To: hand design team
Subject: kick-off, five-finger robot hand

We supply handling equipment to integrators of collaborative arms. They want a five-finger right hand for tools and parts made for people, where a two-jaw gripper needs new jaws for every job. We expect to sell 200 a year. Parts and assembly together should stay below EUR 4,500 per hand.

**Use**
- Hold 3 kg, shared by the five digits.
- Wrap the fingers round bars and handles of 30 to 50 mm, and pinch small flat parts between thumb and index finger.
- Go from open hand to fist within 0.5 s.
- Keep hold of the object when the supply is cut. The arm's stop circuit cuts it.
- Report the grip force at the tip of every digit.
- Last one million grasps.

**Knocks and pushes**
- 100 N pressed anywhere on the palm.
- 50 N pushing back across the base segments of the four open fingers.

**Limits**
- Mass 500 g, since every gram comes off the arm's payload.
- No more than 220 mm from the arm's face to the longest fingertip, to spare the wrist joint.

**Interfaces**
- Arm flange to ISO 9409-1-50-4-M6: four M6 threads on a 50 mm circle, a 31.5 mm recess and a 6 mm locating pin.
- Supply 48 V DC, 2 A, so 96 W at most.
- Modbus on RS-485. Supply and data come as four loose wires.

**Environment**
Indoors, dry, 10 to 40 °C, with ordinary workshop dust. No coolant and no washing down.

Layout, drives, materials, processes and suppliers are open. Please come back with a design, its parts list and an honest check against each line above.

**Design reasoning**

**1. What the load asks of a finger**

3 kg over five digits is 5.9 N each. The worst case is the straight middle finger, loaded at its pad 85 mm from the knuckle. If the outer joints are coupled to the knuckle, they move too, and the drive feels a longer lever: 84.7 + 0.96 × 45.7 + 0.61 × 18.7 = 140 mm. The knuckle then needs 5.89 N × 0.14 m = 0.82 N m.

**2. Six drives for fifteen joints**

Each finger has three bending joints. The thumb has two and a swing. One motor per joint would give the most freedom, but at 27.8 g per actuator fifteen weigh 417 g of the 500 g allowed. Six weigh 167 g: one per finger and two for the thumb. Six identical units also serve the cost aim.

Tendons could couple the joints, but they stretch and need retensioning during a million grasps. I use rigid crossed links. Each runs from behind one joint to the palm side of the next, so bending the first joint pulls the next one closed. Index and little finger have a different link anchor and curl less, because they have less far to go.

**3. Actuators in the palm**

A linear actuator is 63 mm from pin to pin. Behind the wrist it would take the hand from 192 to about 255 mm, past the 220 mm limit. In the palm it fits: the fingers stand 19 to 20 mm apart at the knuckles, the actuators' tails about 16 mm or more, and the cases are 13 mm wide, which leaves room for thin ribs.

The rod pulls a crank of 9.4 mm radius on the first finger frame. The actuator rocks on a tail pin.

- Force: the screw gives 106 N at the rated 0.5 A and 140 N at the 0.65 A limit.
- Torque, straight finger: the lever is 7.8 mm, so 0.82 N m rated and 1.09 N m peak.
- Speed: 46,500 rpm / 60 / 15 × 0.6 mm = 31 mm/s. A middle-finger fist takes 11.3 mm, or 0.36 s.

The lead screw is self-locking, so the grasp stays when power goes. Brakes would add six more parts and their mass.

**4. A thumb that swings along its own cover**

The thumb leans 31° outward and 18° forward. Its carrier turns with a 6 mm shaft in two flanged composite bushes, through 65°. The bending actuator hangs on a lever at the shaft's foot and turns with it. The swing actuator lies across the palm, on a saddle that straddles the little finger's actuator.

Both thumb drives share 0.3 A, which is 61 N for one that works alone. Bending gets at least 61 × 10.8 = 0.66 N m. Swinging gets 61 × 7.16 = 0.44 N m, against 5.9 N × 50 mm = 0.3 N m with the thumb fully bent.

The price is opposition: the thumb meets the index finger from the side and cannot face the other fingers.

**5. Joints meant to last with 2 mm pins**

With a rod pull of 140 N and an estimated 130 N in the first link, the knuckle pin of a straight finger carries about 270 N. Two bronze bushes, each bearing over 2.7 mm, see 270 / (2 × 2.7 × 2) = 25 MPa. The first link's anchor pin has it harder: 130 N in the middle of a 7.8 mm gap bends it with 130 × 7.8 / 4 = 254 N mm, or about 340 MPa, at every full grip. Its fatigue has to be worked out before release. The pins are hardened and greased for life.

Joint pins are tight in one cheek and riveted in the other. A shoulder takes the riveting force, so the fork does not close on the joint. Retaining compound could creep into the 0.03 mm running clearance.

A spring behind each end joint pulls it open and takes up the play. When an open finger is pushed back, its frame stops on the link's anchor pin. A quarter of 50 N at the outer edge of the sleeve's palm side, 27.8 mm out on the middle finger, gives 0.35 N m, or 72 N on a pin 4.8 mm from the axis, and the actuator is spared.

**6. Keeping the pad's force on the sensor**

If the pad rested on the cap, part of the grip would miss the sensor. Each digit's rubber pad therefore stands on its force-sensing film by a moulded puck alone, with 0.5 mm clear of the cap all round. The film's flexible lead runs in 2 mm grooves and crosses every bending joint flatwise.

**7. One metal frame inside printed skins**

A milled 7075 plate with ribs carries all brackets, clevises and the thumb. A load-bearing shell would save the plate, but printed PA12 would creep under the actuators' pull. The skins then cover and cushion, and hold the cable clamp. The palm face is 2 mm thick under its rubber pad, with webs and two posts that lead the 100 N into the frame.

At the wrist, a key on the frame stands between two prongs of a block, with four M3 screws. Palm and thumb cover hide three of the arm's bolts, so flange and block go onto the arm first. Three notches between the arm's bolts, each 246 mm² through 5 mm, take 10 g off the flange. They lie outside block and spigot, and leave 3 mm round the bolts' heads; the fourth gap holds the locating pin.

**8. Power and leads**

The power board turns 48 V into 24 V. The drives draw at most 4 × 0.65 + 0.3 = 2.9 A, or 70 W, which leaves 26 W for losses and logic. A pad leads the board's heat into the frame. Windows in the frame pass the leads to the control board behind it. A clamp takes any pull on the four supply wires.

**Making 200 a year**

- Frames, brackets, cores, wrist block: 7075-T6, milled from block, with the pin holes of both cheeks made in line. Inner corners get cutter radii.
- Flange: 6061-T6, turned, then drilled and its notches milled.
- Links: 450 HB wear steel, laser-cut, ground to 1.8 mm for 2.1 mm slots.
- Pins, shaft and bushes: turned; the steel ones are hardened and ground.
- Sleeves, caps, shells and cover: PA12, powder-printed and painted. Moulds for 13 different skins would not pay at this volume.
- Pads: nitrile rubber, pressed in simple moulds.
- Bought: actuators, force films, springs, composite bushes, screws, inserts, clips.

**Assembly**

1. Press the bushes into the frames and bond the films to the tip cores.
2. Pin and rivet each finger on its bracket. The last pin stretches the spring.
3. Slide on sleeves and cap with one screw each. Bond in the pad and pin the actuator.
4. Screw each finger to the frame with three screws from behind.
5. Fit the boards, then the thumb mechanism.
6. Clamp and plug in the supply wires, and close the palm shell.
7. Fit the thumb's bending actuator, then back shell, thumb cover, thumb sleeve, cap and pad.
8. Screw the wrist block to its flange, then the hand to the block through its back.

For service, actuator pins have E-clips and come out. Riveted joints do not, so a worn finger is changed as a unit.

**Check against the brief**

| Target | Verdict |
|---|---|
| Arm flange | Met: M6 holes on 50 mm, 31.48 mm spigot, 6 mm pin hole |
| 220 mm length | Met: 192 mm |
| 500 g | Missed: about 510 g, estimated; with a full disc as its flange the hand would weigh 520 g. Pockets in the palm frame and the flange's spigot must take out the other 10 g and a reserve for the estimate's error; whether both can spare that, and how much stiffness it costs, has to be worked out |
| 3 kg | To be tested. With its spring, the straight middle finger needs 0.83 N m: just above rated, below the 1.09 N m peak. Friction and finger weight come on top. The screw then holds |
| 0.5 s to a fist | To be tested: 0.36 s at free speed, plus run-up |
| Hold without power | Self-locking screws; to be tested under vibration |
| Bars of 30 to 50 mm | To be tested. Fingers wrap them, but with the thumb an object lies slantwise, which the thumb's new axis must cure too |
| Pinch | Missed for flat parts. Pads meet side-on, with an estimated 94° between their faces, where 180° would be ideal. Each then pushes (180 − 94) / 2 = 43° off square, which takes friction of tan 43° = 0.93, more than I can count on from rubber. The thumb's swing axis must be moved and turned until its pad faces the index pad; the new position has to be worked out, and may cost room in the palm |
| Force at every tip | To be tested: five films, each reading only what lands on its pad |
| 100 N on palm, 50 N on fingers | To be tested |
| One million grasps | To be tested, once the anchor pin's fatigue is worked out |
| 48 V, 96 W, RS-485, four wires | 70 W for the drives; converter losses to be tested. Two wires bring the 48 V and two the RS-485 bus; Modbus is to be tested with the arm |
| Dry indoor use | Joints are open and greased; dust and 40 °C to be tested in the life run |
| EUR 4,500 | Not costed. Six equal actuators and untooled skins serve it, but parts and assembly must be priced before release |

The model below still has the old thumb position, for which section 4 gives the torques, and a frame and spigot without these pockets. I won't release the hand until both are changed, as each misses a line of the brief.

design.py (build123d, millimetres) builds the pieces and their assembly, and ends with product, the parts list, where each made piece names the folder of its shop programs. Its other words: bodies: what moves as one, the first standing still; joins: how the copies of a body hold; joints: a tree, each at 0 in the pose drawn; flexible: thin and springy; stops: copies that meet at the end of a range; loops: pins that close a linkage; springs: their two ends; cables: drawn only; order: each copy with the way it comes from, and how far; show: about six seconds of the product at work; stands: false if it is held, hung or bolted down; mounted: what a wall, door or bench holds; part_of: the larger machine; carries: the load of its use; yearly: how many are made in a year; spec: the ratings, loads, sizes and flows of such a product; drives: what moves each axis; tools: tool points with their payload. Part 1 of 3:

FILE: design.py
"""Five-finger industrial hand: six linear actuators move fifteen joints through cranks and crossed links.

The product's frame has z up from the wrist, x toward the thumb and -y out of the palm.
A digit's frame has X along its pins, Y toward its back and Z toward its tip; pairs of numbers in it are (y, z).
"""

import functools
import math
from collections import defaultdict, namedtuple

from build123d import *


def polar(radius, angle, centre=(0, 0)):
    return centre[0] + radius * math.cos(math.radians(angle)), centre[1] + radius * math.sin(math.radians(angle))


# ---- Wrist flange, ISO 9409-1-50-4-M6, and the block that the hand is screwed to
FLANGE_D, FLANGE_T, FLANGE_CHAMFER = 63, 5, 0.3
SPIGOT_D, SPIGOT_H = 31.48, 2.5  # 31.5 h7
BOLT_CIRCLE, BOLT_D, BOLT_SINK_D = 50, 6.6, 12.2  # for DIN 7991 M6
INDEX_PIN_D, INDEX_PIN_ANGLE = 6, 45  # H7
FLANGE_NOTCH_R, FLANGE_NOTCH_AT = 15, 34  # between the bolts, to save mass; the fourth gap holds the locating pin
FLANGE_TOP = SPIGOT_H + FLANGE_T
BLOCK_W, BLOCK_FRONT, BLOCK_FACE, BLOCK_FOOT_TOP, BLOCK_TOP = 30, -3, 5.3, 12, 28.3
KEY_W, KEY_FROM = 14, 14  # the frame's key fits between the block's two prongs
BLOCK_SCREWS = [(x, y) for x in (-4.5, 4.5) for y in (0, 8)]
BLOCK_DOWELS = [(-12, 1), (12, 1)]
DOWEL_D, DOWEL_L, DOWEL_SLIP_D = 2.005, 8, 2.02  # ISO 8734 2 m6, set in the flange with retaining compound; the block slips over them
BLOCK_SCREW_SEAT = 3.5
WRIST_SCREW_X, WRIST_SCREW_Z = 11, (17.3, 24.8)
WRIST_SCREWS = [(side * WRIST_SCREW_X, z) for side in (-1, 1) for z in WRIST_SCREW_Z]

# ---- Screws: clearance hole, countersink. All go in with threadlocker of a kind that spares plastics
CLEAR = {1.6: 1.8, 2: 2.2, 2.5: 2.7, 3: 3.4}
SINK = {2: 4.5, 2.5: 5.6, 3: 6.7}
INSERT_D, INSERT_L = 3, 3

# ---- Joints, the same in every digit. Every pin is riveted or clipped in its fork, without compound, and greased for life; only bronze or hard steel turns on it
PIN_D = 2  # H7, in forks, bushes and eyes; those of the links too, since reamers begin at 2
PIN_RUN_D, PIN_SEAT_D = 1.97, 2.01  # a pin's journal, and its seat, which is tight in the first cheek
RIVET_D, RIVET_HEAD_D, PIN_CHAMFER = 1.5, 2.2, 0.1  # the pin's shoulder stops on the far cheek, and its soft end is riveted flush there
SLOT_W, BLADE_T, LINK_T = 2.1, 2, 1.8  # the central slot, and the actuators' eyes and the ground links that run in it
FRAME_W, CRANK_W, HEAD_W = 8, 7.3, 4.9  # a frame's width: in its sleeve, at its crank, at its upper joint
BUSH_SEAT_D, BUSH_D, BUSH_FLANGE_D, BUSH_FLANGE_T = 3.2, 3.21, 4.2, 0.2  # pressed in with retaining compound, then sized in line; the fork traps the flange
BUSH_L, KNUCKLE_BUSH_L = 1.3, 2.5
END_PLAY, LEAD_IN = 0.1, 0.3
FORK_GAP = HEAD_W + 2 * BUSH_FLANGE_T + END_PLAY
KNUCKLE_GAP, KNUCKLE_W = CRANK_W + 2 * BUSH_FLANGE_T + END_PLAY, 12
HUB_R, EAR_R, CRANK_EYE_R, NOTCH_R = 2.7, 2.15, 2.5, 1.55
LINK_EYE_R, LINK_W, LINK_BLEND_R = 2.1, 2.8, 3
FRAME_FRONT, FRAME_BACK, CORNER_R = -7, 4.7, 1
CRANK_STEP, HEAD_STEP = 7, 6.5  # where a frame narrows, from its lower and its upper joint
FIRST_BRIDGE_Y, FIRST_BRIDGE_END = 2.2, 4
MIDDLE_BRIDGE_Y, MIDDLE_FORK_H, MIDDLE_BRIDGE_TOP, TIP_FORK_H = -3.8, 9.5, 13.5, 4.4
HEADED_HEAD_D, HEADED_HEAD_H, CLIP_GROOVE_D, CLIP_GROOVE_W, CLIP_LAND = 3.6, 0.8, 1.5, 0.45, 0.6
HEADED_SEAT_L = 2.3

# ---- The spring behind each end joint pulls it open, and so holds every pin from tip to actuator against the flank that a grip loads
SPRING_WIRE, SPRING_D, SPRING_COILS, SPRING_HOOKS = 0.55, 4, 15, (4.7, 2.5)  # inside the lower and the upper hook
SPRING_HOOK_D = 2  # inside; the hooks are open, and smaller than the coils, which keeps them under 1030 MPa: 43 % of the wire's strength
SPRING_TENSION, SPRING_RATE, SPRING_L = 2.7, 1.5, 15.8  # N, N/mm, and pin to pin with the joint open: it pulls with 5.4 N there and 10.4 N closed
SPRING_FOOT, SPRING_ANGLE, THUMB_SPRING_ANGLE = polar(3.6, 38), 98, 92
SPRING_SLOT_W, SPRING_SLOT_FLOOR, SPRING_ROOM = 4.5, -2.4, (5.8, 5.5)  # in the core, its floor from the upper pin; (y, z) of the room in the cap
THUMB_SPRING_ROOM = (SPRING_ROOM[0], 18)  # the thumb's spring stands more upright, and needs that room along all its coils

# ---- Finger linkage: the crank, and each crossed link's anchor behind one joint and its pin before the next
KNUCKLE_Y = 7
CRANK = polar(9.4, 151)
ANCHOR_1, DRIVEN_1, CLOSED_1 = polar(4.8, 52), polar(4.6, 156), polar(4.6, 238)  # CLOSED: the driven pin in a fist
ANCHOR_2, DRIVEN_2, CLOSED_2 = polar(3.7, 56), polar(5, 168), polar(5, 226)
OUTER_ANCHOR = polar(4.3, 76)  # index and little finger have less far to go, and curl less
Tip = namedtuple("Tip", "length width slant pad_from pad_to pad_w")
Build = namedtuple("Build", "name middle middle_w sleeve_from sleeve_to screw_z tip")
LARGE = Build("Large", 27, 14.4, 12.5, 20.5, 17, Tip(28.5, 14, 8.5, 10.8, 25.2, 9.2))
SMALL = Build("Small", 22, 13, 11, 15.7, 12.5, Tip(25.5, 12.6, 7.5, 10.6, 23, 8.2))
Finger = namedtuple("Finger", "name x z fan first first_w sleeve_from sleeve_to build anchor closes")  # closes: it lies on the palm, or on the thumb's cover
FINGERS = INDEX, MIDDLE, RING, LITTLE = (
    Finger("Index", 21.5, 95.5, 3.5, 32.5, 15.6, 15.4, 24.4, LARGE, OUTER_ANCHOR, 65),
    Finger("Middle", 1.5, 100, 0.5, 39, 16, 18.4, 27.8, LARGE, ANCHOR_1, 74),
    Finger("Ring", -18.5, 96, -3, 35, 16, 16.3, 24.5, LARGE, ANCHOR_1, 73),
    Finger("Little", -37.5, 93, -6, 25, 13.8, 12.6, 17.1, SMALL, OUTER_ANCHOR, 70),
)

# ---- Finger sleeves and caps
SLEEVE_FRONT, SLEEVE_BACK = -9.2, 6.8
FULLNESS = {LARGE: 2.9, SMALL: 3.4}  # of the section: 2 is an ellipse
SLIDE_FIT, SWING_ROOM, EDGE_R = 0.25, 0.5, 0.5
FIRST_HEEL, MIDDLE_HEEL, TIP_HEEL = 4.5, -0.7, -1  # where a sleeve's slanted foot reaches its back
FIRST_SHOULDER, MIDDLE_SHOULDER = 1.2, 1.6  # a sleeve's top, below the next joint
LINK_ROOM = (5.6, 9)  # (y, z) inside the heel of the middle and ring sleeves, where the link swings back as the finger closes
LEAD_GROOVE_W, LEAD_GROOVE_X = 2, 5.3  # the sensor's lead lies in it with its width along the pins, so that every joint bends it flatwise
LEAD_FREE, LEAD_FLARE_R, LEAD_FLARE_Y = 7, 6, -5  # so far from each joint the groove begins to flare toward the palm side
SIDE_SCREW, SIDE_CORE_D, SIDE_THREAD_L, SIDE_SEAT_T, SIDE_BORE_D, CAP_SCREW = 1.6, 1.25, 4.2, 1, 3.6, (-3.6, 8.4)
PAD_SEAT_Y, PAD_SEAT_TILT, PAD_PROUD = -5.6, 13, 1.3
RIB_R, RIB_PROUD, RIB_PITCH, RIB_ARC, RIB_BOWS = 0.7, 0.55, 2.8, 90, (0.5, 0.5, 0.36)  # each rib's bow as a share of the pad's width
PAD_HEEL, PAD_WAIST, PAD_FULLNESS, PAD_MIDDLE = -0.5, 0.38, (2.9, 2.1), 0.52  # shares of a pad's length: its widest place and its middle rib; fullness of heel and nose
TONGUE_W = 7  # the tip core under the pad
SENSOR_W, SENSOR_L, SENSOR_T, SENSOR_R = 6.6, 10, 0.3, 2
PUCK_INSET, PUCK_R, PUCK_H, PAD_GAP = 0.4, 2.5, 0.8, 0.5  # a pad stands on the film by its puck alone, and so far clear of its cap all round

# ---- The pins of the joints, each as long as its fork is wide
Pin = namedtuple("Pin", "name length gap")
PINS = KNUCKLE_PIN, JOINT_PIN, ANCHOR_PIN, HOOK_PIN = (
    Pin("Knuckle pin", KNUCKLE_W, KNUCKLE_GAP), Pin("Joint pin", FRAME_W, FORK_GAP), Pin("Anchor pin", HEAD_W, SLOT_W), Pin("Hook pin", TONGUE_W, SPRING_SLOT_W),
)

# ---- Actuator, from its tail pin along Z. It is ordered to these figures, from which its ratings follow
CASE_W, CASE_R, CASE_FROM, CASE_TO, NOSE_D, NOSE_TO = 13, 4, 3, 36, 7.6, 47
EYE_R, ROD_END, ROD_END_FROM, ROD_END_TO, ROD_D, ROD_BORE, ROD_L = 2.4, (4.2, 4), 3, 5.8, 6, 5.2, 22  # both eyes have bronze liners, 2 H7
ACTUATOR_L, LEAD_Z = 63, 6.5  # pin to pin with the digit open; where the lead leaves the case
STROKE = (-11.85, 0.15)  # of a rod, from ACTUATOR_L
MOTOR_VOLTS, MOTOR_OHMS, MOTOR_RPM, IDLE_AMPS = 24, 24, 46500, 0.03  # coreless, 12 x 18, running free
REDUCTION, SCREW_LEAD, EFFICIENCY = 15, 0.6, 0.3  # planetary reducer and self-locking screw together
RATED_AMPS, PEAK_AMPS, THUMB_AMPS = 0.5, 0.65, 0.3  # for a fifth of the time; a finger's limit; what the thumb's two drives share, so that it presses no harder than a finger
ROD_SPEED = MOTOR_RPM / 60 / REDUCTION * SCREW_LEAD  # 31 mm/s without load
ROD_PER_AMP = EFFICIENCY * (MOTOR_VOLTS - MOTOR_OHMS * IDLE_AMPS) / ROD_SPEED * 1000  # N
ROD_RATED, ROD_PEAK, THUMB_ROD = (round(ROD_PER_AMP * (amps - IDLE_AMPS)) for amps in (RATED_AMPS, PEAK_AMPS, THUMB_AMPS))  # 106, 140 and 61 N
TAIL_Y = -2.5
TAIL = (TAIL_Y, CRANK[1] - math.sqrt(ACTUATOR_L**2 - (CRANK[0] - TAIL_Y) ** 2))

# ---- Palm frame and what stands on it
RIB_TOP, PLATE_FRONT, SEAT_Y, PLATE_BACK = 4.5, 11.3, 12, 14.5
PLATE = [(-28.8, 15, 2), (19, 16, 3), (24.3, 35, 8), (24, 76, 7.5), (24, 90.5, 1.5), (1.5, 89, 8), (-41, 88, 1.5), (-42.3, 79, 3), (-33.8, 38, 7.5)]  # corners (x, z, radius)
PLATE_R, RIBS_FROM, RIBS_TO, CHANNEL_W, CHANNEL_TO, CHANNEL_MOUTH_W, WINDOW_W, WINDOW_H = 2, 38.5, 86.5, 14, -21, 15.4, 8, 12
BEAM_X, BEAM_TOP = (-10, 12), 31  # the two middle ribs run on down to a beam, which joins them to the key
SEAT_FIT, SEAT_R, BOSS_D = 0.05, 1.55, 5.4
SEATS_MEET, SEATS_MEET_R = (22.4, 32.7), 2.5  # no sliver stands between the index clevis and the thumb's post
BRACKET_FRONT, BRACKET_FROM, BRACKET_FORK_FLOOR, BRACKET_HUB_R, BRACKET_SCREWS = -1.3, -16.5, -4.5, 3, (-13.3, -7.4)
CLEVIS_FROM, CLEVIS_TO, CLEVIS_SCREW_Z, CLEVIS_SLOT_Y, CLEVIS_THREAD_TO = -5.5, 1, -2.3, 2.8, 1.8
BACK_SCREWS, PALM_POSTS = [(-8.4, 80.5), (-21.5, 20), (2, 25.5)], [(-26.8, 79.5), (11.1, 81)]  # where each shell is screwed to the frame
SADDLE_Z, SADDLE_H, SADDLE_PITCH, SADDLE_LEG_W, SADDLE_BACK, SADDLE_T, SADDLE_FRONT = -31.5, 15, 17.4, 3.5, -6.6, 4.4, -14.6
SADDLE_SEAT_Y, SADDLE_SCREW_PITCH, SADDLE_SHOULDER, SADDLE_HOLE_L = 5.3, 9, 2.5, 5.2  # each leg stands between two shoulders
SADDLE_FORK_W, SADDLE_FORK_L, SADDLE_SLOT_FLOOR = 9, 5.6, -2.9
HEAD_SEAT_D, CLIP_SEAT_D = 4, 6  # the saddle's fork is spot-faced square to its pin

# ---- Boards
BOARD_T = 1
CONTROL_AT, CONTROL_W, CONTROL_H, RECESS_Y = (-5.5, 61.5), 61, 22, 11
INSULATOR_T, INSULATOR_MARGIN = 0.5, 0.3  # the sheet between the control board and the frame's ribs
CONTROL_Y = RECESS_Y + INSULATOR_T
CONTROL_HOLES = [(-7.8, 61.5), (10.3, 61.5)]
CONTROL_ROOM = (44.2, 76)  # the recess for the board; it leaves 7 before the sockets for plugs that are 5 long
SOCKET_H, DRIVE_SOCKET_Z, SENSOR_SOCKET_Z = 1.6, 51.2, 70.5  # JST SH: the wires' height over the board, and the two rows of mouths
DRIVE_SOCKETS = {"little": -31.4, "swing": -23.4, "ring": -15.4, "power": -5.4, "middle": 4.6, "thumb": 12.6, "index": 20.6}  # x
SENSOR_SOCKETS = {"little": -30, "ring": -12, "middle": 6.6, "thumb": 14, "index": 21.2}  # x
LEAD_WINDOWS = {"swing": (-23.1, 34, 4.4, 8), "power": (1, 33.2, 11.5, 4.4)}  # x, z, width, height: JST SH plugs of 5 x 2.8 and 9 x 2.8 pass
LEAD_WINDOW_R, OUTLET_X = 1.55, 3.9
POWER_AT, POWER_W, POWER_H = (-8.5, 21), 47, 17
POWER_HOLES = [(-29.5, 26.8), (-4.2, 26.8)]
HEAT_AT, HEAT_W, HEAT_H, HEAT_PAD_T = (-0.5, 18), 12, 7, 0.8  # the pad, as squeezed, that leads the power board's heat into the key
OUTLET_Z, INLET_H = 28.8, 8.1  # the mouth of the socket for the control board; the height of the supply plug, a JST EH

# ---- Thumb. THUMB stands on the swing axis, level with the knuckle: Z up the cover, X forward, Y outward
THUMB_AT, THUMB_OUT = (44.3, -38, 68.3), 31
THUMB_FORWARD = 18  # the thumb stands well before the palm, to close a grasp from the front
THUMB = Pos(*THUMB_AT) * Rot(0, THUMB_OUT, 0) * Rot(THUMB_FORWARD, 0, 0) * Rot(0, 0, -90)
SWING_POSE, SWING_RANGE, THUMB_RANGE = 12, (-45, 20), 43
CARRIER = THUMB * Rot(0, 0, SWING_POSE)
THUMB_KNUCKLE, THUMB_FIRST = (-2.5, -1), 35.5
THUMB_CRANK = polar(13, 146)
THUMB_ANCHOR, THUMB_DRIVEN, THUMB_CLOSED = polar(4.4, 70), polar(5.5, 179), polar(5.5, 223)  # the tip curls late, so that its pad still looks up at the index pad in a pinch
THUMB_FRAME_FRONT, THUMB_SCREW_Z = -7.7, 16.8
THUMB_TAIL_Y = -13.8
THUMB_TAIL = (THUMB_TAIL_Y, THUMB_KNUCKLE[1] + THUMB_CRANK[1] - math.sqrt(ACTUATOR_L**2 - (THUMB_KNUCKLE[0] + THUMB_CRANK[0] - THUMB_TAIL_Y) ** 2))
CARRIER_R, CARRIER_FLOOR, CARRIER_FOOT, CARRIER_HUB_R, CARRIER_PIN_Z = 6.5, -5, -14, 5, -9.5
SHAFT_D, SHAFT_FROM, SHAFT_TO, SHAFT_CHAMFER = 6, -61, -5.5, 0.4
JOURNAL_D, COLLAR_D, COLLAR_T, COLLAR_R = 5.985, 10, 1, 0.5  # 6 f7: it runs in the bushes, and the hubs slide on with retaining compound
BEARING_D, BEARING_L, BEARING_FLANGE_D, BEARING_FLANGE_T, SHIM_T, SWING_PLAY = 8, 8, 12, 1, 0.5, 0.05  # composite bushes 6 x 8 x 8 in 8 H7, 2.3 kN each
HOUSING_R, HOUSING_FROM, HOUSING_TO = 6.3, -51.4, CARRIER_FOOT - COLLAR_T - BEARING_FLANGE_T
POST_Y, POST_TOP, POST_FOOT_L, POST_SCREWS, POST_THREAD_L = (-0.4, 6), -42, 14, (3.3, 10.7), 6.5
COVER_SCREW, COVER_SCREW_SEAT, LUG_W = (1, -19.2), 8.4, 5.4
LEVER_TOP = HOUSING_FROM - BEARING_FLANGE_T - SWING_PLAY - SHIM_T
LEVER_HUB_R, LEVER_HUB_FOOT, LEVER_WEB, LEVER_R, LEVER_PIN_Z, SWING_Z = 5, -61, (-5.5, -3.4), 8.5, -56, -63.4
SWING_TAIL = (-7.8, -57)  # (x, y) in THUMB
SPRING_PIN_D, SPRING_PIN_L, SPRING_PIN_WALL, SPRING_PIN_CHAMFER, SPRING_PIN_SLOT = 2, 10, 0.4, 0.45, 0.24  # ISO 8752, as driven in

# ---- Thumb sleeve and cap: rows of (z, width, front, back)
THUMB_FULLNESS, THUMB_DOME_FROM = 2.3, 20
THUMB_SLEEVE = [(2, 22.5, -16.8, 10.8), (9, 22.5, -15.9, 10.2), (16, 22.5, -14.6, 10.1), (23, 22, -12.7, 10.9), (30, 21, -10.5, 11.8), (37, 19.5, -7.8, 12.2)]
THUMB_SLEEVE_FOOT = [(-18, 15.7), (12, 3.8)]
THUMB_SLEEVE_TOP = [(13, 32.4), (2, 34.2), (-5, 34.2), (-18, 27)]
THUMB_CAP = [(-2, 20, -11, 10.4), (6, 20, -10.9, 9), (13, 19.8, -10.3, 8.4), (19, 19, -9, 8.4), (24, 17, -6.9, 8.1)]
THUMB_TIP, THUMB_TIP_Y, THUMB_CAP_FOOT = Tip(32.6, 20, 5.6, 12.8, 29.2, 11.4), 2.8, [(-11, 6.4), (11.6, -0.6)]
THUMB_PAD_SEAT_Y, THUMB_PAD_SEAT_TILT, THUMB_PAD_PROUD, THUMB_RIB_PITCH, THUMB_CAP_SCREW = -6.8, 21, 0.7, 3.1, (-3.5, 8.5)
THUMB_HOLLOW = (-4.1, 4.1)  # in the tip core, over its link pin

# ---- Palm shells. Each row steers the outline: (x, z) at the seam, (x, z) on the palm's face, and how much it belongs to the knuckle slope
SEAM_Y, PALM_FRONT, PALM_BACK, WALL, FACE_T = 3, -21.8, 17.5, 1.3, 2.4  # depths
PALM = [
    (-32, 9, -31, 11.8, 0), (-15, 9, -15, 11, 0), (10, 9, 10, 10, 0), (25, 9, 21, 10, 0), (29.5, 9, 24, 10, 0), (30.8, 13, 25, 14, 0),
    (33.5, 22, 27, 22, 0), (36.8, 34, 29, 34, 0), (36.5, 55, 31, 55, 0), (35.5, 76, 30.5, 76, 0), (34.3, 88, 29.8, 83, 0), (32.8, 95, 27, 86, 0.3),
    (28, 98.5, 24, 87.3, 0.7), (18, 102.5, 17, 89.3, 1), (9, 104, 8, 90.2, 1), (-8, 104, -8, 90.2, 1), (-27, 100.3, -27, 87.3, 1), (-40, 96.5, -38, 84.2, 0.9),
    (-47, 95.2, -42.5, 82.8, 0.5), (-51.3, 92.5, -44.8, 81.5, 0.15), (-51, 86, -44.6, 77, 0), (-48.1, 68, -43.7, 66, 0), (-46.5, 48, -41.8, 48, 0),
    (-43.3, 28, -38.8, 28, 0), (-39.8, 15, -36.3, 16, 0), (-37.8, 9, -35.3, 12, 0),
]
PALM_CENTRE, PALM_SIZE = (-7, 56), (84, 94)
FRONT_LEVELS = [(3, 0, 0), (0, 0.01, 0.2), (-4, 0.03, 0.5), (-9.5, 0.1, 0.76), (-15, 0.27, 0.89), (-19, 0.53, 0.94), (-21, 0.8, 0.97), (PALM_FRONT, 1, 1)]  # y, share of the way to the face: at the sides, at the knuckles
BACK_LEVELS = [(3, 0), (6.5, 0.05), (10, 0.35), (13, 1.1), (15.5, 2.5), (16.9, 4.2), (17.5, 5.8)]  # y, inset
KNUCKLE_NOTCH = [(4.6, -9.5), (6.1, -5), (7.5, 0), (8.6, 5), (8.6, 12)]  # half width and height from each knuckle
NOTCH_FLOOR = {INDEX: -6, MIDDLE: -9, RING: -6.7, LITTLE: -7}
TONGUE_TOPS, TONGUE_TOP_R = [(-28.2, 97.5), (-8.5, 101.1), (11.6, 101.1)], 2.1  # the tongues between the knuckles end in arcs about these (x, z)
NOTCH_SILL_Y, NOTCH_DROP = -16, 3.5  # each floor ends there, before it thins to a feather
CREASE = [(-46.8, -21.3, 83), (-42, -20.8, 84.7), (-31, -18.4, 87.2), (-13, -17.7, 90.2), (6, -17.9, 91.1), (15, -18.1, 90.6), (24, -20, 89), (28.8, -21.3, 87.8)]  # it sets the tongues off from the pad's frame
CREASE_R = 0.8
SHELL_SCREWS = [(-47, 87.1, -10), (30.2, 88.6, -10), (-35.6, 16.2, -10)]  # x, z and the y of the head's seat
CORNER_SCREW, CORNER_SCREW_SEAT = (25.8, 14.8), 6  # the fourth, behind the thumb, goes in from the back
SIDE_PANEL, PANEL_GAP = (33, 68.5), 0.3  # between these heights the wall behind the thumb belongs to the back shell
SHELL_BOSS_D, SHELL_BORE_D, ACCESS_D = 6.1, 4.3, 7.2
SHELL_CLEAR_D, CORNER_BORE_D = 2.6, 4.6  # ISO 273 coarse for the back shell's seven screws, and as much room round the pan heads: two prints differ by 0.4 from corner to corner
CORNER_BOSS_D, CORNER_TUBE_D = 7.4, 4.8  # in the palm shell: round a head, and round the lower screw's shank
OPENING_ANGLES, OPENING_REACH, OPENING_FLARE = (135, 40), 6, 1.5  # the upper counterbores are open toward their corners, where the wall would run out to a feather
LOW_RIM_T, LOW_RIM_Y = 0.8, -20.5  # the lower one keeps a rim where the skin slopes away
BOSS_REACH, BOSS_FLARE = 6, 1  # the back shell's bosses grow out of its side walls
BACK_SILL_W, BACK_SILL_TOP = 42, 12.5  # it stiffens the back shell along the wrist's opening
WEB_T, POST_D, FACE_RIB_Y, FACE_RIB_GAP = 2, 5.6, -15.2, 9  # what leads a grip from the palm's face into the frame
WEBS = [((-7.2, 43.5), (-8.4, 82)), ((-26.6, 74.5), PALM_POSTS[0]), ((10.8, 74), PALM_POSTS[1])]  # they stand on the frame's ribs
FACE_RIBS = [((-50, 72), (-8, 72)), ((-8, 76), (40, 82)), ((-50, 60), (-8, 60))]  # two more run beside the swing actuator
PALM_FOOT, SILL_X, SILL_TOP = 9, (-22, 9), 11.6  # the foot wall is thicker where it carries the clamp and the corner behind the thumb

# ---- Palm pad: the outline's six sides, and three points on each groove
PAD_T, PAD_RECESS, PAD_EDGE_R, PAD_CORNER_R, PAD_HEEL_R, GROOVE_W, GROOVE_DEPTH = 1.6, 0.4, 0.7, 2.2, 4, 1.1, 0.7
PAD_SIDES = [
    [(-42.6, 80.8), (-41.5, 62), (-38.3, 39), (-35, 21)],
    [(-35, 21), (-33, 18.4), (-31.6, 15.6)],
    [(-31.6, 15.6), (-24, 14.6), (-13.6, 14)],
    [(-13.6, 14), (-14, 31), (-12.4, 43), (-8.3, 53.5), (-2.4, 63.5), (5, 71), (13, 75.4), (21, 77.2), (28.4, 79.6)],
    [(28.4, 79.6), (28, 82), (27.4, 84.2)],
    [(27.4, 84.2), (17, 87.2), (2, 88.3), (-17, 87.1), (-31, 84.6), (-42.6, 80.8)],
]
CROSS_GROOVES = [((-40, 78.5), (-12, 84.8), (23, 84.2)), ((-40, 73.8), (-12, 82.3), (18, 82.5)), ((-40, 68), (-12, 79.4), (18, 80)), ((-39.6, 62), (-12, 75.5), (12.5, 78))]
LONG_GROOVES = [
    ((-34.3, 61), (-35.5, 50), (-35, 34)), ((-29.3, 64.7), (-31.7, 50), (-32, 29)), ((-23.6, 68), (-28.1, 50), (-29.3, 24)), ((-17.9, 70.8), (-24.8, 50), (-26.7, 20.5)),
    ((-11.7, 72.6), (-21.5, 50), (-24.1, 19)), ((-5.5, 74.3), (-18.2, 50), (-21.5, 18)), ((0, 75.2), (-15.3, 50), (-18.9, 18)), ((6.5, 75.6), (-12.6, 50), (-16.7, 26)),
]

# ---- Thumb cover, in THUMB: rows of (z, the tube's reach toward the palm, crest, front, back, the skirt's reach, the angle round the tube at which it sets out, its share)
COVER_OUTER, COVER_FOOT_Z, COVER_GAP = 10.1, 9.8, 0.2
COVER = [
    (9, 22.2, 7.5, 16, 14, 20, 110, 0), (-1, 23.1, 8, 16.7, 15.5, 20, 110, 0), (-7, 24, 8.5, 17.1, 20, 20, 110, 0.3), (-12, 24.6, 9, 17.4, 22, 25, 105, 1), (-17, 25, 10, 18.2, 22, 30.3, 90, 1),
    (-24, 25.3, 11, 18.8, 22, 34, 64, 1), (-33, 25.5, 11.3, 18.8, 22, 36, 42, 1), (-44, 25, 11.3, 18.6, 20.5, 35.3, 34, 1), (-55, 24, 11.3, 18.4, 18, 32.3, 30, 1), (-65, 20, 9, 16, 15, 27.6, 26, 1),
    (-75, 14, 6, 13.5, 13, 21.3, 42, 1), (-85, 9, 3, 15, 11, 14, 45, 1),
]
COVER_WALL, RIM_W, MOUTH_R, SKIRT_W, SKIRT_BOW = 1.5, 2.2, 0.7, 3.2, 0.07
COVER_FULLNESS = 2.2, 3.2  # of the section; its outer back quarter is fuller
MOUTH, MOUTH_TILT = [(-32, -4.5), (-23, -2.9), (-14, -1.2), (-4, 2.1), (4, 3.2), (14, 1.5)], -4  # the rim: (y, z), and its lean about Y
FOOT_SCREW, FOOT_SCREW_SEAT = (-6.8, 15.2), PALM_FRONT - WALL

# ---- Supply wires and their clamp
WIRE_D, WIRE_Y, WIRE_EXIT, WIRE_SLOPE = 1.7, -14, (-33, 9.5), 50
INLET_AT, WIRE_BEND_R, WIRE_END = 20.1, 6.8, (-52, -92, 3)  # the plug stands behind the bundle's line, so far in from its exit
FLAT_LEAD_T, SENSOR_LEAD_W, SENSOR_LEAD_T, SENSOR_LEAD_BEND_R = 0.7, 1, 0.15, 1.5  # the radius is that of bends that do not move
CLAMP_AT, CLAMP_PITCH, CLAMP_W, CLAMP_T, CLAMP_BORE = 10.8, 8.4, 6, 3.2, 3.7  # the bore squeezes the bundle by a tenth
BUNDLE_D, WIRE_HOLE_D, CLAMP_STOP_W, CLAMP_STOP_T = 4.1, 4.8, 8, 1.8
CLAMP_FOOT, CLAMP_FOOT_H = (-15.5, -14.2), 5  # (x, y) of the screw that holds the clamp down


# ================================================================ Shapes that several pieces share
UP, DOWN = (Align.CENTER, Align.CENTER, Align.MIN), (Align.CENTER, Align.CENTER, Align.MAX)
SIDEWAYS = Rot(0, 90, 0)  # Z onto a digit's X
FORWARD, BACKWARD, OVER = Rot(90, 0, 0), Rot(-90, 0, 0), Rot(180, 0, 0)  # Z onto -y, +y, -z
FAR = 60


def shifted(point, by):
    return point[0] + by[0], point[1] + by[1]


def across(y):
    """The plane at that depth of the palm; it takes (x, z) and faces forward."""
    return Plane.XZ.offset(-y)


def spot(place, *point):
    return (place * Pos(*point)).position


def way(place, *direction):
    return (spot(place, *direction) - place.position).normalized()


def finger_place(finger):
    return Pos(finger.x, KNUCKLE_Y, finger.z) * Rot(0, finger.fan, 0)


def on_palm(finger, x, z):
    """A point of the finger's frame as (x, z) of the palm."""
    point = spot(finger_place(finger), x, 0, z)
    return point.X, point.Z


def contour(*wheels):
    """The face inside a belt that runs counter-clockwise round wheels (x, y, radius); a negative radius is a hollow, 0 a corner."""
    normals = []
    for (x0, y0, r0), (x1, y1, r1) in zip(wheels, wheels[1:] + wheels[:1]):
        normals.append(math.degrees(math.atan2(y1 - y0, x1 - x0) - math.acos((r0 - r1) / math.hypot(x1 - x0, y1 - y0))))
    edges = []
    for k, (x, y, r) in enumerate(wheels):
        first, last, (x1, y1, r1) = normals[k - 1], normals[k], wheels[(k + 1) % len(wheels)]
        if r:
            turn = (last - first) % 360 - 360 * (r < 0)
            edges.append(Edge.make_three_point_arc(*(polar(r, first + turn * share, (x, y)) for share in (0, 0.5, 1))))
        edges.append(Edge.make_line(polar(r, last, (x, y)), polar(r1, last, (x1, y1))))
    return Face(Wire(edges))


def loop(points):
    return Wire([Edge.make_spline(points, periodic=True, parameters=list(range(len(points) + 1)))])


def oval(z, width, front, back, fullness):
    """A digit's section: fuller than an ellipse."""
    reach = lambda a: (abs(math.cos(math.radians(a))) ** fullness + abs(math.sin(math.radians(a))) ** fullness) ** (-1 / fullness)
    unit = [polar(reach(a), a) for a in range(0, 360, 15)]
    return loop([(x * width / 2, (front + back) / 2 + y * (back - front) / 2, z) for x, y in unit])


def faired(rows, step):
    """The rows at even steps of their first number, their kinks smoothed: a loft through uneven sections bulges."""
    count, even = round(abs(rows[-1][0] - rows[0][0]) / step), []
    for k in range(count + 1):
        at = rows[0][0] + (rows[-1][0] - rows[0][0]) * k / count
        a, b = next(pair for pair in zip(rows, rows[1:]) if (at - pair[0][0]) * (at - pair[1][0]) < 1e-9)
        even.append([u + (v - u) * (at - a[0]) / (b[0] - a[0]) for u, v in zip(a, b)])
    for _ in range(2):
        even[1:-1] = [[(u + 2 * v + w) / 4 for u, v, w in zip(*three)] for three in zip(even, even[1:], even[2:])]
    return even


def digit_skin(rows, fullness, tip=None, latitude=0):
    """A smooth solid along Z through rows (z, width, front, back); with tip (y, z) it ends there in a dome, which begins at that latitude."""
    sections = [oval(*row, fullness) for row in faired(rows, 1.5)]
    if tip:
        z, width, front, back = rows[-1]
        for share in (0.1, 0.2, 0.31, 0.42, 0.54, 0.67, 0.8, 0.93):
            (r0, z0), (r1, z1) = polar(1, latitude), polar(1, latitude + (90 - latitude) * share)
            keep, rise = r1 / r0, (z1 - z0) / (1 - z0)
            sections.append(oval(z + (tip[1] - z) * rise, width * keep, tip[0] + (front - tip[0]) * keep, tip[0] + (back - tip[0]) * keep, 2 + (fullness - 2) * keep))
    return Solid.make_loft(sections)


def rim(part):
    """The edges where cuts meet a lofted skin."""
    cuts = (part.faces() - part.faces().filter_by(GeomType.BSPLINE)).edges()
    return [edge for edge in part.faces().filter_by(GeomType.BSPLINE).edges() if edge in cuts]


def block(x, y, z):
    """A box between two values on each axis."""
    return Solid.make_box(x[1] - x[0], y[1] - y[0], z[1] - z[0], Plane((x[0], y[0], z[0])))


def both(width):
    return -width / 2, width / 2


def post(place, d, start, end):
    """A round bar along the Z of place."""
    return Solid.make_cylinder(d / 2, end - start, Plane(place * Pos(0, 0, start)))


def deep(x, z, d, front, back):
    """A round bar through the depth of the palm."""
    return post(Pos(x, 0, z) * BACKWARD, d, front, back)


def bore(point, d):
    """A hole along a digit's pins."""
    return post(Pos(0, *point) * SIDEWAYS, d, -FAR, FAR)


def shoulders(width, z):
    """What is cut from both sides to leave width."""
    return [block(x, (-FAR, FAR), z) for x in ((-FAR, -width / 2), (width / 2, FAR))]


def countersink(place, size, depth, hole_d=None):
    """A hole for a countersunk screw whose head lies flush at place."""
    hole_d = hole_d or CLEAR[size]
    cone = (SINK[size] - hole_d) / 2
    return Solid.make_cone(hole_d / 2, SINK[size] / 2 + 0.5, cone + 0.5, Plane(place * Pos(0, 0, -cone))) + post(place, hole_d, -depth, 0)


# ================================================================ Finger and thumb shells
def side_screw(z, side=-1, y=0):
    """On the side of a frame, with Z outward: where the one screw draws a shell against it."""
    return Pos(side * FRAME_W / 2, y, z) * Rot(0, side * 90, 0)


def screw_side(screw):
    return round(screw.position.X / (FRAME_W / 2))


def side_screw_room(screw, bore_d=SIDE_BORE_D):
    return [post(screw, CLEAR[SIDE_SCREW], -1, SIDE_SEAT_T), post(screw, bore_d, SIDE_SEAT_T, FAR)]


def side_screw_pad(screw):
    return post(screw, SIDE_BORE_D, 0, 2 * SLIDE_FIT)


TIP_SCREW, THUMB_TIP_SCREW, THUMB_SCREW = side_screw(CAP_SCREW[1], y=CAP_SCREW[0]), side_screw(THUMB_CAP_SCREW[1], y=THUMB_CAP_SCREW[0]), side_screw(THUMB_SCREW_Z, 1)


def frame_room(top, front=FRAME_FRONT):
    return block(both(FRAME_W + 2 * SLIDE_FIT), (front - SLIDE_FIT, FRAME_BACK + SLIDE_FIT), (-FAR, top))


def lead_groove(start, end, side=1, top=FAR):
    """Straight from start to end; beyond them its palm-side wall rolls away, so that the lead never bends over an edge."""
    with BuildPart(mode=Mode.PRIVATE) as groove:
        with BuildSketch(Plane.YZ):
            with Locations((LEAD_FLARE_Y, top)):
                Rectangle(LEAD_GROOVE_W / 2 - LEAD_FLARE_Y, top + FAR, align=(Align.MIN, Align.MAX))
            with Locations((-LEAD_GROOVE_W / 2 - LEAD_FLARE_R, (start + end) / 2)):
                SlotCenterToCenter(end - start, 2 * LEAD_FLARE_R, rotation=90, mode=Mode.SUBTRACT)
        extrude(amount=side * LEAD_GROOVE_X)
    return groove.part


def finger_sleeve(length, width, fullness, foot, heel, front_top, shoulder, screw, link_room=False):
    """A sleeve with a slanted foot and a top that is bevelled on the palm side, so that the joints can close."""
    top = length - shoulder
    with BuildPart() as sleeve:
        add(digit_skin([(z, width * k, SLEEVE_FRONT, SLEEVE_BACK) for z, k in ((heel - 1, 1.02), (length / 2, 0.99), (length, 1))], fullness))
        with BuildSketch(Plane.YZ) as side:
            slope = (foot - heel) / (SLEEVE_BACK - SLEEVE_FRONT)
            Polygon((SLEEVE_FRONT - 1, foot + slope), (SLEEVE_BACK + 1, heel - slope), (SLEEVE_BACK + 1, top), (-1.5, top), (SLEEVE_FRONT - 1, front_top - (top - front_top) / 8), align=None)
            fillet(side.vertices().group_by(Axis.Y)[-1].sort_by(Axis.X)[0], 3)
        extrude(amount=width, both=True, mode=Mode.INTERSECT)
        fillet(rim(sleeve.part), EDGE_R)
        add([frame_room(FAR), lead_groove(foot, length - LEAD_FREE)], mode=Mode.SUBTRACT)
        add(block(both(FRAME_W + 2 * SWING_ROOM), (FRAME_FRONT - SLIDE_FIT, HUB_R + 1), (length - HEAD_STEP, FAR)), mode=Mode.SUBTRACT)  # room for the next fork
        if heel < 0:
            add(block(both(HEAD_W + 2 * SWING_ROOM), (0, FAR), (-FAR, 4.4)), mode=Mode.SUBTRACT)  # room for the second link's anchor
        if link_room:
            add(block(both(SLOT_W + 2 * SWING_ROOM), (0, LINK_ROOM[0]), (-FAR, LINK_ROOM[1])), mode=Mode.SUBTRACT)
        add(side_screw_pad(screw))
        add(side_screw_room(screw), mode=Mode.SUBTRACT)
    return sleeve.part


def first_screw(finger):
    return side_screw((finger.sleeve_from + finger.sleeve_to) / 2 + 1)


def first_sleeve(finger):
    return finger_sleeve(finger.first, finger.first_w, FULLNESS[finger.build], finger.sleeve_from, FIRST_HEEL, finger.sleeve_to, FIRST_SHOULDER, first_screw(finger), finger.anchor is ANCHOR_1)


def middle_sleeve(build):
    return finger_sleeve(build.middle, build.middle_w, FULLNESS[build], build.sleeve_from, MIDDLE_HEEL, build.sleeve_to, MIDDLE_SHOULDER, side_screw(build.screw_z))


def make_index_sleeve():
    return first_sleeve(INDEX)


def make_middle_sleeve():
    return first_sleeve(MIDDLE)


def make_ring_sleeve():
    return first_sleeve(RING)


def make_little_sleeve():
    return first_sleeve(LITTLE)


def make_large_middle_sleeve():
    return middle_sleeve(LARGE)


def make_small_middle_sleeve():
    return middle_sleeve(SMALL)


@functools.cache
def tip_skin(tip):
    if tip is THUMB_TIP:
        return digit_skin(THUMB_CAP, THUMB_FULLNESS, (THUMB_TIP_Y, tip.length), THUMB_DOME_FROM)
    dome, fullness = tip.length - 9.5, FULLNESS[LARGE if tip is LARGE.tip else SMALL]
    rows = [(-2, tip.width, SLEEVE_FRONT, SLEEVE_BACK), (dome * 0.3, tip.width, SLEEVE_FRONT, SLEEVE_BACK), (dome * 0.55, tip.width, -8.9, 6.6), (dome * 0.8, tip.width * 0.98, -8.3, 6), (dome, tip.width * 0.95, -7.6, 5.3)]
    return digit_skin(rows, fullness, (-0.8, tip.length))


def pad_seat(tip):
    """The slanted plane under a tip's pad: its Y runs toward the tip and its Z out through the pad."""
    y, tilt = (THUMB_PAD_SEAT_Y, THUMB_PAD_SEAT_TILT) if tip is THUMB_TIP else (PAD_SEAT_Y, PAD_SEAT_TILT)
    return Pos(0, y, tip.pad_from) * Rot(90 - tilt, 0, 0)


def pad_length(tip):
    return (tip.pad_to - tip.pad_from) / way(pad_seat(tip), 0, 1, 0).Z + PAD_HEEL


def pad_middle(tip):
    """Along the seat: the middle rib, and under it the puck and the film."""
    return PAD_MIDDLE * pad_length(tip)


def sensor_tail(tip):
    """Along the seat: where the lead leaves the film's side."""
    return pad_middle(tip) - SENSOR_L / 2 + SENSOR_R


def pad_outline(tip, more):
    """An egg, blunt at its heel; with more = 0 it runs in the gap between pad and cap."""
    waist, points = PAD_WAIST * pad_length(tip), []
    for angle in range(0, 360, 15):
        x, y = polar(1, angle)
        fullness, reach = (PAD_FULLNESS[1], pad_length(tip) - waist) if y > 0 else (PAD_FULLNESS[0], waist - PAD_HEEL)
        size = (abs(x) ** fullness + abs(y) ** fullness) ** (-1 / fullness)
        points.append((x * size * (tip.pad_w / 2 + more), waist + y * size * (reach + more), 0))
    return Face(loop(points))


def spring_top(tip):
    return polar(SPRING_L, THUMB_SPRING_ANGLE if tip is THUMB_TIP else SPRING_ANGLE, SPRING_FOOT)


def tongue(tip, front, more=0):
    """The upper corners of a tip core's side view: a wedge whose slanted face lies under the pad, with the spring's pin behind it."""
    seat, end = pad_seat(tip), pad_middle(tip) + SENSOR_L / 2
    on_seat = lambda along, out: tuple(spot(seat, 0, along, out))[1:]
    face = more or -SENSOR_T
    start = (front - more - on_seat(0, face)[0]) / way(seat, 0, 1, 0).Y
    back = FRAME_BACK - CORNER_R, core_top(tip) - CORNER_R, CORNER_R + more
    return [back, (*spring_top(tip), EAR_R + more), (*on_seat(end + 2 * more, face), 0), (*on_seat(start, face), 0)]


def tip_cap(tip, foot, front, screw, lead_side, spring_room=SPRING_ROOM):
    with BuildPart() as cap:
        add(tip_skin(tip))
        (y0, z0), (y1, z1) = foot
        split(bisect_by=Plane((0, y0, z0), x_dir=(1, 0, 0), z_dir=(0, z0 - z1, y1 - y0)), keep=Keep.TOP)
        fillet(cap.faces().sort_by(Axis.Z)[0].edges(), EDGE_R)
        with BuildPart(mode=Mode.SUBTRACT):
            with BuildSketch(Plane.YZ):
                add(contour((front - SLIDE_FIT, -5, 0), (FRAME_BACK + SLIDE_FIT, -5, 0), *tongue(tip, front, SLIDE_FIT)))
            extrude(amount=FRAME_W / 2 + SLIDE_FIT, both=True)
            for side in (-1, 1):  # one shoulder leaves room for the sensor's lead
                shoulder = spot(pad_seat(tip), 0, sensor_tail(tip), 0).Z if side == lead_side else core_top(tip)
                add(block(sorted((side * (TONGUE_W / 2 + SLIDE_FIT), side * FAR)), (-FAR, FAR), (shoulder + SLIDE_FIT, FAR)), mode=Mode.SUBTRACT)
        add([lead_groove(LEAD_FREE, FAR, lead_side, core_top(tip) + 3), block(both(FORK_GAP), (0, spring_room[0]), (-FAR, spring_room[1]))], mode=Mode.SUBTRACT)
        with BuildSketch(Plane(pad_seat(tip))):
            add(pad_outline(tip, PAD_GAP / 2))
        extrude(amount=FAR, mode=Mode.SUBTRACT)
        add(side_screw_pad(screw))
        add(side_screw_room(screw), mode=Mode.SUBTRACT)
    return cap.part


def core_top(tip):
    """Where a tip core narrows to its tongue."""
    return tip.pad_from - 1


def finger_cap(tip):
    return tip_cap(tip, [(SLEEVE_FRONT, tip.slant), (SLEEVE_BACK, TIP_HEEL)], FRAME_FRONT, TIP_SCREW, 1)


def make_large_cap():
    return finger_cap(LARGE.tip)


def make_small_cap():
    return finger_cap(SMALL.tip)


def make_thumb_cap():
    return tip_cap(THUMB_TIP, THUMB_CAP_FOOT, THUMB_FRAME_FRONT, THUMB_TIP_SCREW, -1, THUMB_SPRING_ROOM)


def tip_pad(tip, pitch, proud=PAD_PROUD):
    """A cushion that follows the cap's skin, a little proud of it, with three ribs; its puck stands on z = 0."""
    skin = (Pos(0, 0, proud) * pad_seat(tip).inverse()) * tip_skin(tip)
    with BuildPart() as pad:
        with BuildSketch(Plane.XY.offset(PUCK_H)):
            add(pad_outline(tip, -PAD_GAP / 2))
        extrude(amount=FAR)
        add(skin, mode=Mode.INTERSECT)
        fillet(pad.edges().filter_by(lambda edge: edge.bounding_box().min.Z > 2 * PUCK_H and edge.length > 2 * tip.pad_w), proud)
        for k, share in enumerate(RIB_BOWS, -1):
            along, bow = pad_middle(tip) + k * pitch, share * (tip.pad_w - PAD_GAP)
            crown = max(point.Z for point, _ in skin.find_intersection_points(Axis((0, along, 0), (0, 0, 1))))
            with Locations(Pos(0, along, crown + RIB_PROUD - RIB_R - bow) * FORWARD * Rot(0, 0, 90 - RIB_ARC / 2)):
                Torus(bow, RIB_R, major_angle=RIB_ARC, align=None)
        with BuildSketch():
            with Locations((0, pad_middle(tip))):
                RectangleRounded(SENSOR_W - 2 * PUCK_INSET, SENSOR_L - 2 * PUCK_INSET, PUCK_R)
        extrude(amount=PUCK_H)
    return pad.part


def make_large_pad():
    return tip_pad(LARGE.tip, RIB_PITCH)


def make_small_pad():
    return tip_pad(SMALL.tip, RIB_PITCH)


def make_thumb_pad():
    return tip_pad(THUMB_TIP, THUMB_RIB_PITCH, THUMB_PAD_PROUD)

def make_thumb_sleeve():
    with BuildPart() as sleeve:
        add(digit_skin(THUMB_SLEEVE, THUMB_FULLNESS))
        with BuildSketch(Plane.YZ) as side:
            Polygon(*THUMB_SLEEVE_FOOT, *THUMB_SLEEVE_TOP, align=None)
            fillet(side.vertices().group_by(Axis.Y)[-1], 6)
        extrude(amount=FAR, both=True, mode=Mode.INTERSECT)
        fillet(rim(sleeve.part), EDGE_R)
        add([frame_room(FAR, THUMB_FRAME_FRONT), lead_groove(THUMB_SCREW_Z, THUMB_FIRST - LEAD_FREE, -1)], mode=Mode.SUBTRACT)
        with BuildSketch(Plane.YZ):  # the mouth, where the crank comes out
            Polygon((-14.5, 0), (0, 0), (0, 24), (THUMB_FRAME_FRONT, 24), (-13, 14), align=None)
        extrude(amount=FRAME_W / 2 + SLIDE_FIT, both=True, mode=Mode.SUBTRACT)
        add(block(both(FRAME_W + 2 * SWING_ROOM), (THUMB_FRAME_FRONT - SWING_ROOM, FRAME_BACK + SLIDE_FIT), (THUMB_FIRST - HEAD_STEP, FAR)), mode=Mode.SUBTRACT)
        add(side_screw_pad(THUMB_SCREW))
        add(side_screw_room(THUMB_SCREW, SHELL_BORE_D), mode=Mode.SUBTRACT)
    return sleeve.part


# ================================================================ Palm shells, pad and thumb cover
def palm_section(points, y, insets):
    """The smooth outline that the points steer, each drawn in by its inset."""
    count, moved = len(points), []
    for k, point in enumerate(points):
        before, after = (Vector(point) - Vector(points[k - 1])).normalized(), (Vector(points[(k + 1) % count]) - Vector(point)).normalized()
        moved.append(Vector(point) + Vector(0, 0, 1).cross(before + after) * (insets[k] / (1 + before.dot(after))))
    smooth = [(moved[k - 1] + moved[k] * 4 + moved[(k + 1) % count]) / 6 for k in range(count)]
    return loop([(p.X, y, p.Y) for p in smooth])


@functools.cache
def palm_front(room=0):
    """The palm's body before the seam; with room=1 the room in it."""
    sections = []
    for y, at_side, at_top in FRONT_LEVELS:
        shares = [at_side + (at_top - at_side) * row[4] for row in PALM]
        points = [(x + (fx - x) * share, z + (fz - z) * share) for (x, z, fx, fz, _), share in zip(PALM, shares)]
        y += room * (0.1 * (y == SEAM_Y) + FACE_T * at_side)
        sections.append(palm_section(points, y, [room * WALL * (1 - 0.5 * at_side) * (1 + 0.6 * row[4]) for row in PALM]))
    return Solid.make_loft(sections)


@functools.cache
def palm_back(room=0):
    sections = []
    for y, inset in BACK_LEVELS:
        turned = inset / BACK_LEVELS[-1][1]
        y -= room * (0.1 * (y == SEAM_Y) + WALL * turned)
        points = [tuple(c + (v - c) * (1 - 2 * inset / size) for v, c, size in zip(row, PALM_CENTRE, PALM_SIZE)) for row in PALM]
        sections.append(palm_section(points, y, [room * WALL * (1 - 0.7 * turned)] * len(PALM)))
    return Solid.make_loft(sections)


@functools.cache
def mound(room=0):
    """The thumb cover's body: a round tube whose skirt runs out onto the palm."""
    wall, sections = COVER_WALL * room, []
    for z, reach, crest, front, back, skirt_reach, sets_out, skirt in faired(COVER, 3):

        def tube(angle):
            """From the front, toward the palm and round the back."""
            x, y = polar(1, angle)
            fullness = COVER_FULLNESS[x < 0 and y < 0]
            size = (abs(x) ** fullness + abs(y) ** fullness) ** (-1 / fullness)
            return Vector(x * size * ((front if x > 0 else back) - wall), -crest - y * size * (reach - RIM_W * room - crest if y > 0 else COVER_OUTER - wall + crest))

        palm_face = (THUMB_AT[1] - PALM_FRONT - z * math.sin(math.radians(THUMB_FORWARD))) / math.cos(math.radians(THUMB_FORWARD))
        crease, hem, rear = tube(sets_out), Vector(max(palm_face, 5 - back), SKIRT_W * room - skirt_reach), tube(180)
        bow = Vector(0, 0, 1).cross(hem - crease) * SKIRT_BOW * math.cos(math.radians(sets_out))
        flared = [crease + (hem - crease) * t + bow * 4 * t * (1 - t) for t in (0.2, 0.45, 0.72, 1)]
        flared += [Vector(hem.X + (rear.X - hem.X) * x, rear.Y + (hem.Y - rear.Y) * y) for x, y in ((0.3, 0.95), (0.65, 0.72), (0.9, 0.38))]
        points = [tube(angle) for angle in range(-180, 0, 15)] + [tube(sets_out * k / 5) for k in range(6)]
        points += [tube(sets_out + (180 - sets_out) * (k + 1) / 8) * (1 - skirt) + point * skirt for k, point in enumerate(flared)]
        sections.append(loop([spot(THUMB, x, y, z + room * (z == COVER[0][0])) for x, y, _ in points]))
    return Solid.make_loft(sections)


def knuckle_notches(back, deeper=0):
    """The openings between the tongues, drawn at that depth."""
    with BuildSketch(across(back)) as notches:
        for finger in FINGERS:
            floor = NOTCH_FLOOR[finger]
            side = [(half, z if z >= 0 else z * floor / KNUCKLE_NOTCH[0][1]) for half, z in KNUCKLE_NOTCH]
            side = [(KNUCKLE_NOTCH[0][0] - SWING_ROOM, floor - deeper)] + side if deeper else side
            with BuildSketch(mode=Mode.PRIVATE) as notch:
                Polygon(*side, *[(-half, z) for half, z in reversed(side)], align=None)
                fillet(notch.vertices().group_by(Axis.Y)[0], 2)
            add(notch.sketch.moved(Pos(finger.x, finger.z) * Rot(0, 0, -finger.fan)))
        with BuildSketch():
            with Locations(*TONGUE_TOPS):
                Rectangle(3 * TONGUE_TOP_R, 2 * TONGUE_TOP_R, align=(Align.CENTER, Align.MIN))
                Circle(TONGUE_TOP_R, mode=Mode.SUBTRACT)
    return notches.sketch


def wrist_opening():
    return block(both(BLOCK_W + 2 * SWING_ROOM), (BLOCK_FRONT - SWING_ROOM, PLATE_FRONT + SWING_ROOM), (0, BLOCK_FOOT_TOP))


@functools.cache
def palm_pad_outline():
    with BuildSketch() as outline:
        with BuildLine():
            for side in PAD_SIDES:
                Spline(*side)
        make_face()
        corners = outline.vertices().sort_by(Axis.Y)
        fillet(corners[1:], PAD_CORNER_R)
        fillet(outline.vertices().sort_by_distance(corners[0])[0], PAD_HEEL_R)
    return outline.sketch


def make_palm_pad():
    with BuildPart() as pad:
        with BuildSketch():
            add(palm_pad_outline())
        extrude(amount=PAD_T)
        fillet(pad.edges().group_by(Axis.Z)[-1], PAD_EDGE_R)
        with BuildSketch(Plane.XY.offset(PAD_T)):
            for groove in CROSS_GROOVES + LONG_GROOVES:
                SlotArc(Edge.make_three_point_arc(*groove), GROOVE_W)
        extrude(amount=-GROOVE_DEPTH, mode=Mode.SUBTRACT)
    return pad.part


WIRE_WAY = Pos(WIRE_EXIT[0], WIRE_Y, WIRE_EXIT[1]) * Rot(0, 90 - WIRE_SLOPE, 0)  # Z along the bundle, into the palm
CLAMP_PLACE = WIRE_WAY * Pos(0, 0, CLAMP_AT) * BACKWARD
CLAMP_SCREW_PLACE = Pos(*CLAMP_FOOT, PALM_FOOT) * OVER
CORNER_PLACE = Pos(CORNER_SCREW[0], SEAM_Y, CORNER_SCREW[1]) * BACKWARD


def thumb_way():
    """The opening in the palm's wall under the thumb cover."""
    return mound(room=1).split(Plane.XY.offset(COVER_FOOT_Z + 2)) - deep(*FOOT_SCREW, SHELL_BOSS_D + 1, -FAR, FAR)


def side_panel(more=0):
    return block((29 - more, FAR), (-15 - more, SEAM_Y + 1), (SIDE_PANEL[0] - more, SIDE_PANEL[1] + more))


def corner_lug(y):
    """Stands on the foot wall in the corner behind the thumb, from the seam to that depth."""
    (x, z), radius = CORNER_SCREW, SHELL_BOSS_D / 2
    with BuildPart(mode=Mode.PRIVATE) as lug:
        with BuildSketch(across(y)):
            add(contour((x, z, radius), (x - radius, COVER_FOOT_Z, 0), (x + 1, COVER_FOOT_Z, 0)))
        extrude(amount=y - SEAM_Y)
    return lug.part


def wall(ends, front, back):
    """A rib between two points (x, z)."""
    with BuildPart(mode=Mode.PRIVATE) as rib:
        with BuildSketch(across(back)):
            add(contour(*[(*end, WEB_T / 2) for end in ends]))
        extrude(amount=back - front)
    return rib.part


def face_ribs():
    """Behind the palm's face; those beside the swing actuator keep the face off it."""
    beside = [[tuple(spot(THUMB, SWING_TAIL[0] / 2, y, SWING_Z + side * FACE_RIB_GAP + 1))[::2] for y in (-70, -18)] for side in (-1, 1)]
    return [wall(ends, -FAR, FACE_RIB_Y) for ends in FACE_RIBS + beside]


def bore_opening(x, z, seat, angle):
    """Opens a counterbore to one side, from the palm's face down to the head's seat."""
    with BuildPart(mode=Mode.PRIVATE) as opening:
        with BuildSketch(across(seat)):
            add(contour((x, z, CORNER_BORE_D / 2), (*polar(OPENING_REACH, angle, (x, z)), CORNER_BORE_D / 2 + OPENING_FLARE)))
        extrude(amount=FAR)
    return opening.part


def make_palm_shell():
    inner_face, (low_x, low_z, low_seat) = PALM_FRONT + FACE_T, SHELL_SCREWS[-1]
    bosses = [deep(x + math.copysign(0.5, x), z, CORNER_BOSS_D, -FAR, seat + 4 if z == low_z else FAR) for x, z, seat in SHELL_SCREWS]
    with BuildPart() as shell:
        add(palm_front())
        add(palm_front(room=1) - bosses - face_ribs() - block(SILL_X, (-FAR, BLOCK_FRONT), (0, SILL_TOP)), mode=Mode.SUBTRACT)
        low_rim = deep(low_x, low_z, CORNER_BORE_D + 2 * LOW_RIM_T, LOW_RIM_Y, low_seat)
        add([deep(low_x, low_z, CORNER_TUBE_D, low_seat, SEAM_Y), low_rim, deep(*FOOT_SCREW, SHELL_BOSS_D, inner_face - 0.5, PALM_FRONT + 6)])
        add([wall(ends, inner_face - 0.5, RIB_TOP) for ends in WEBS] + [deep(x, z, POST_D, inner_face - 0.5, RIB_TOP) for x, z in PALM_POSTS])
        add(wall([on_palm(LITTLE, 2, SADDLE_Z + z) for z in both(SADDLE_H - 3)], inner_face - 0.5, SADDLE_BACK - SADDLE_T))  # stands on the saddle
        add([deep(x, z, INSERT_D, RIB_TOP - 7, FAR) for x, z in PALM_POSTS], mode=Mode.SUBTRACT)
        add(corner_lug(SEAM_Y - INSERT_L - 2) - deep(*CORNER_SCREW, INSERT_D, -FAR, FAR))
        with BuildSketch(Plane(CLAMP_PLACE)):  # the rib that the cable clamp bears on
            with Locations((0, (CLAMP_W + CLAMP_STOP_T) / 2)):
                Rectangle(CLAMP_STOP_W, CLAMP_STOP_T)
        extrude(amount=inner_face - 0.5 - WIRE_Y)
        add([post(WIRE_WAY, BUNDLE_D + 0.2, 3, CLAMP_AT), post(WIRE_WAY, WIRE_HOLE_D, -8, 3), wrist_opening()], mode=Mode.SUBTRACT)
        add([deep(*FOOT_SCREW, INSERT_D, PALM_FRONT - 1, PALM_FRONT + 5), countersink(CLAMP_SCREW_PLACE, 2, SILL_TOP - PALM_FOOT + 0.1)], mode=Mode.SUBTRACT)
        heads = [bore_opening(*screw, angle) for screw, angle in zip(SHELL_SCREWS, OPENING_ANGLES)] + [deep(low_x, low_z, CORNER_BORE_D, -FAR, low_seat)]
        add(heads + [deep(x, z, SHELL_CLEAR_D, seat, FAR) for x, z, seat in SHELL_SCREWS], mode=Mode.SUBTRACT)
        with BuildLine() as crease:
            Spline(*CREASE)
        with BuildSketch(Plane(crease.line @ 0, z_dir=crease.line % 0)):
            Circle(CREASE_R)
        sweep(mode=Mode.SUBTRACT)
        with BuildSketch(across(PALM_FRONT + PAD_RECESS)):
            add(palm_pad_outline())
        extrude(amount=FAR, mode=Mode.SUBTRACT)
        extrude(knuckle_notches(NOTCH_SILL_Y), amount=FAR, dir=(0, -1, 0), mode=Mode.SUBTRACT)
        extrude(knuckle_notches(NOTCH_SILL_Y, NOTCH_DROP), amount=FAR, dir=(0, 1, 0), mode=Mode.SUBTRACT)
        add(thumb_way(), mode=Mode.SUBTRACT)
        add(side_panel(PANEL_GAP), mode=Mode.SUBTRACT)
    return shell.part


def corner_boss(x, z):
    """For an insert: it runs from the seam to the back wall, and widens into the side wall beside it."""
    side = math.copysign(BOSS_REACH, x)
    with BuildPart(mode=Mode.PRIVATE) as boss:
        with BuildSketch(across(PALM_BACK)):
            add(contour((x, z, SHELL_BOSS_D / 2), (x + side, z, SHELL_BOSS_D / 2 + BOSS_FLARE)))
        extrude(amount=PALM_BACK - SEAM_Y)
        add(palm_back(room=0.5), mode=Mode.INTERSECT)
        add(deep(x, z, INSERT_D, SEAM_Y - 1, SEAM_Y + INSERT_L + 2), mode=Mode.SUBTRACT)
    return boss.part
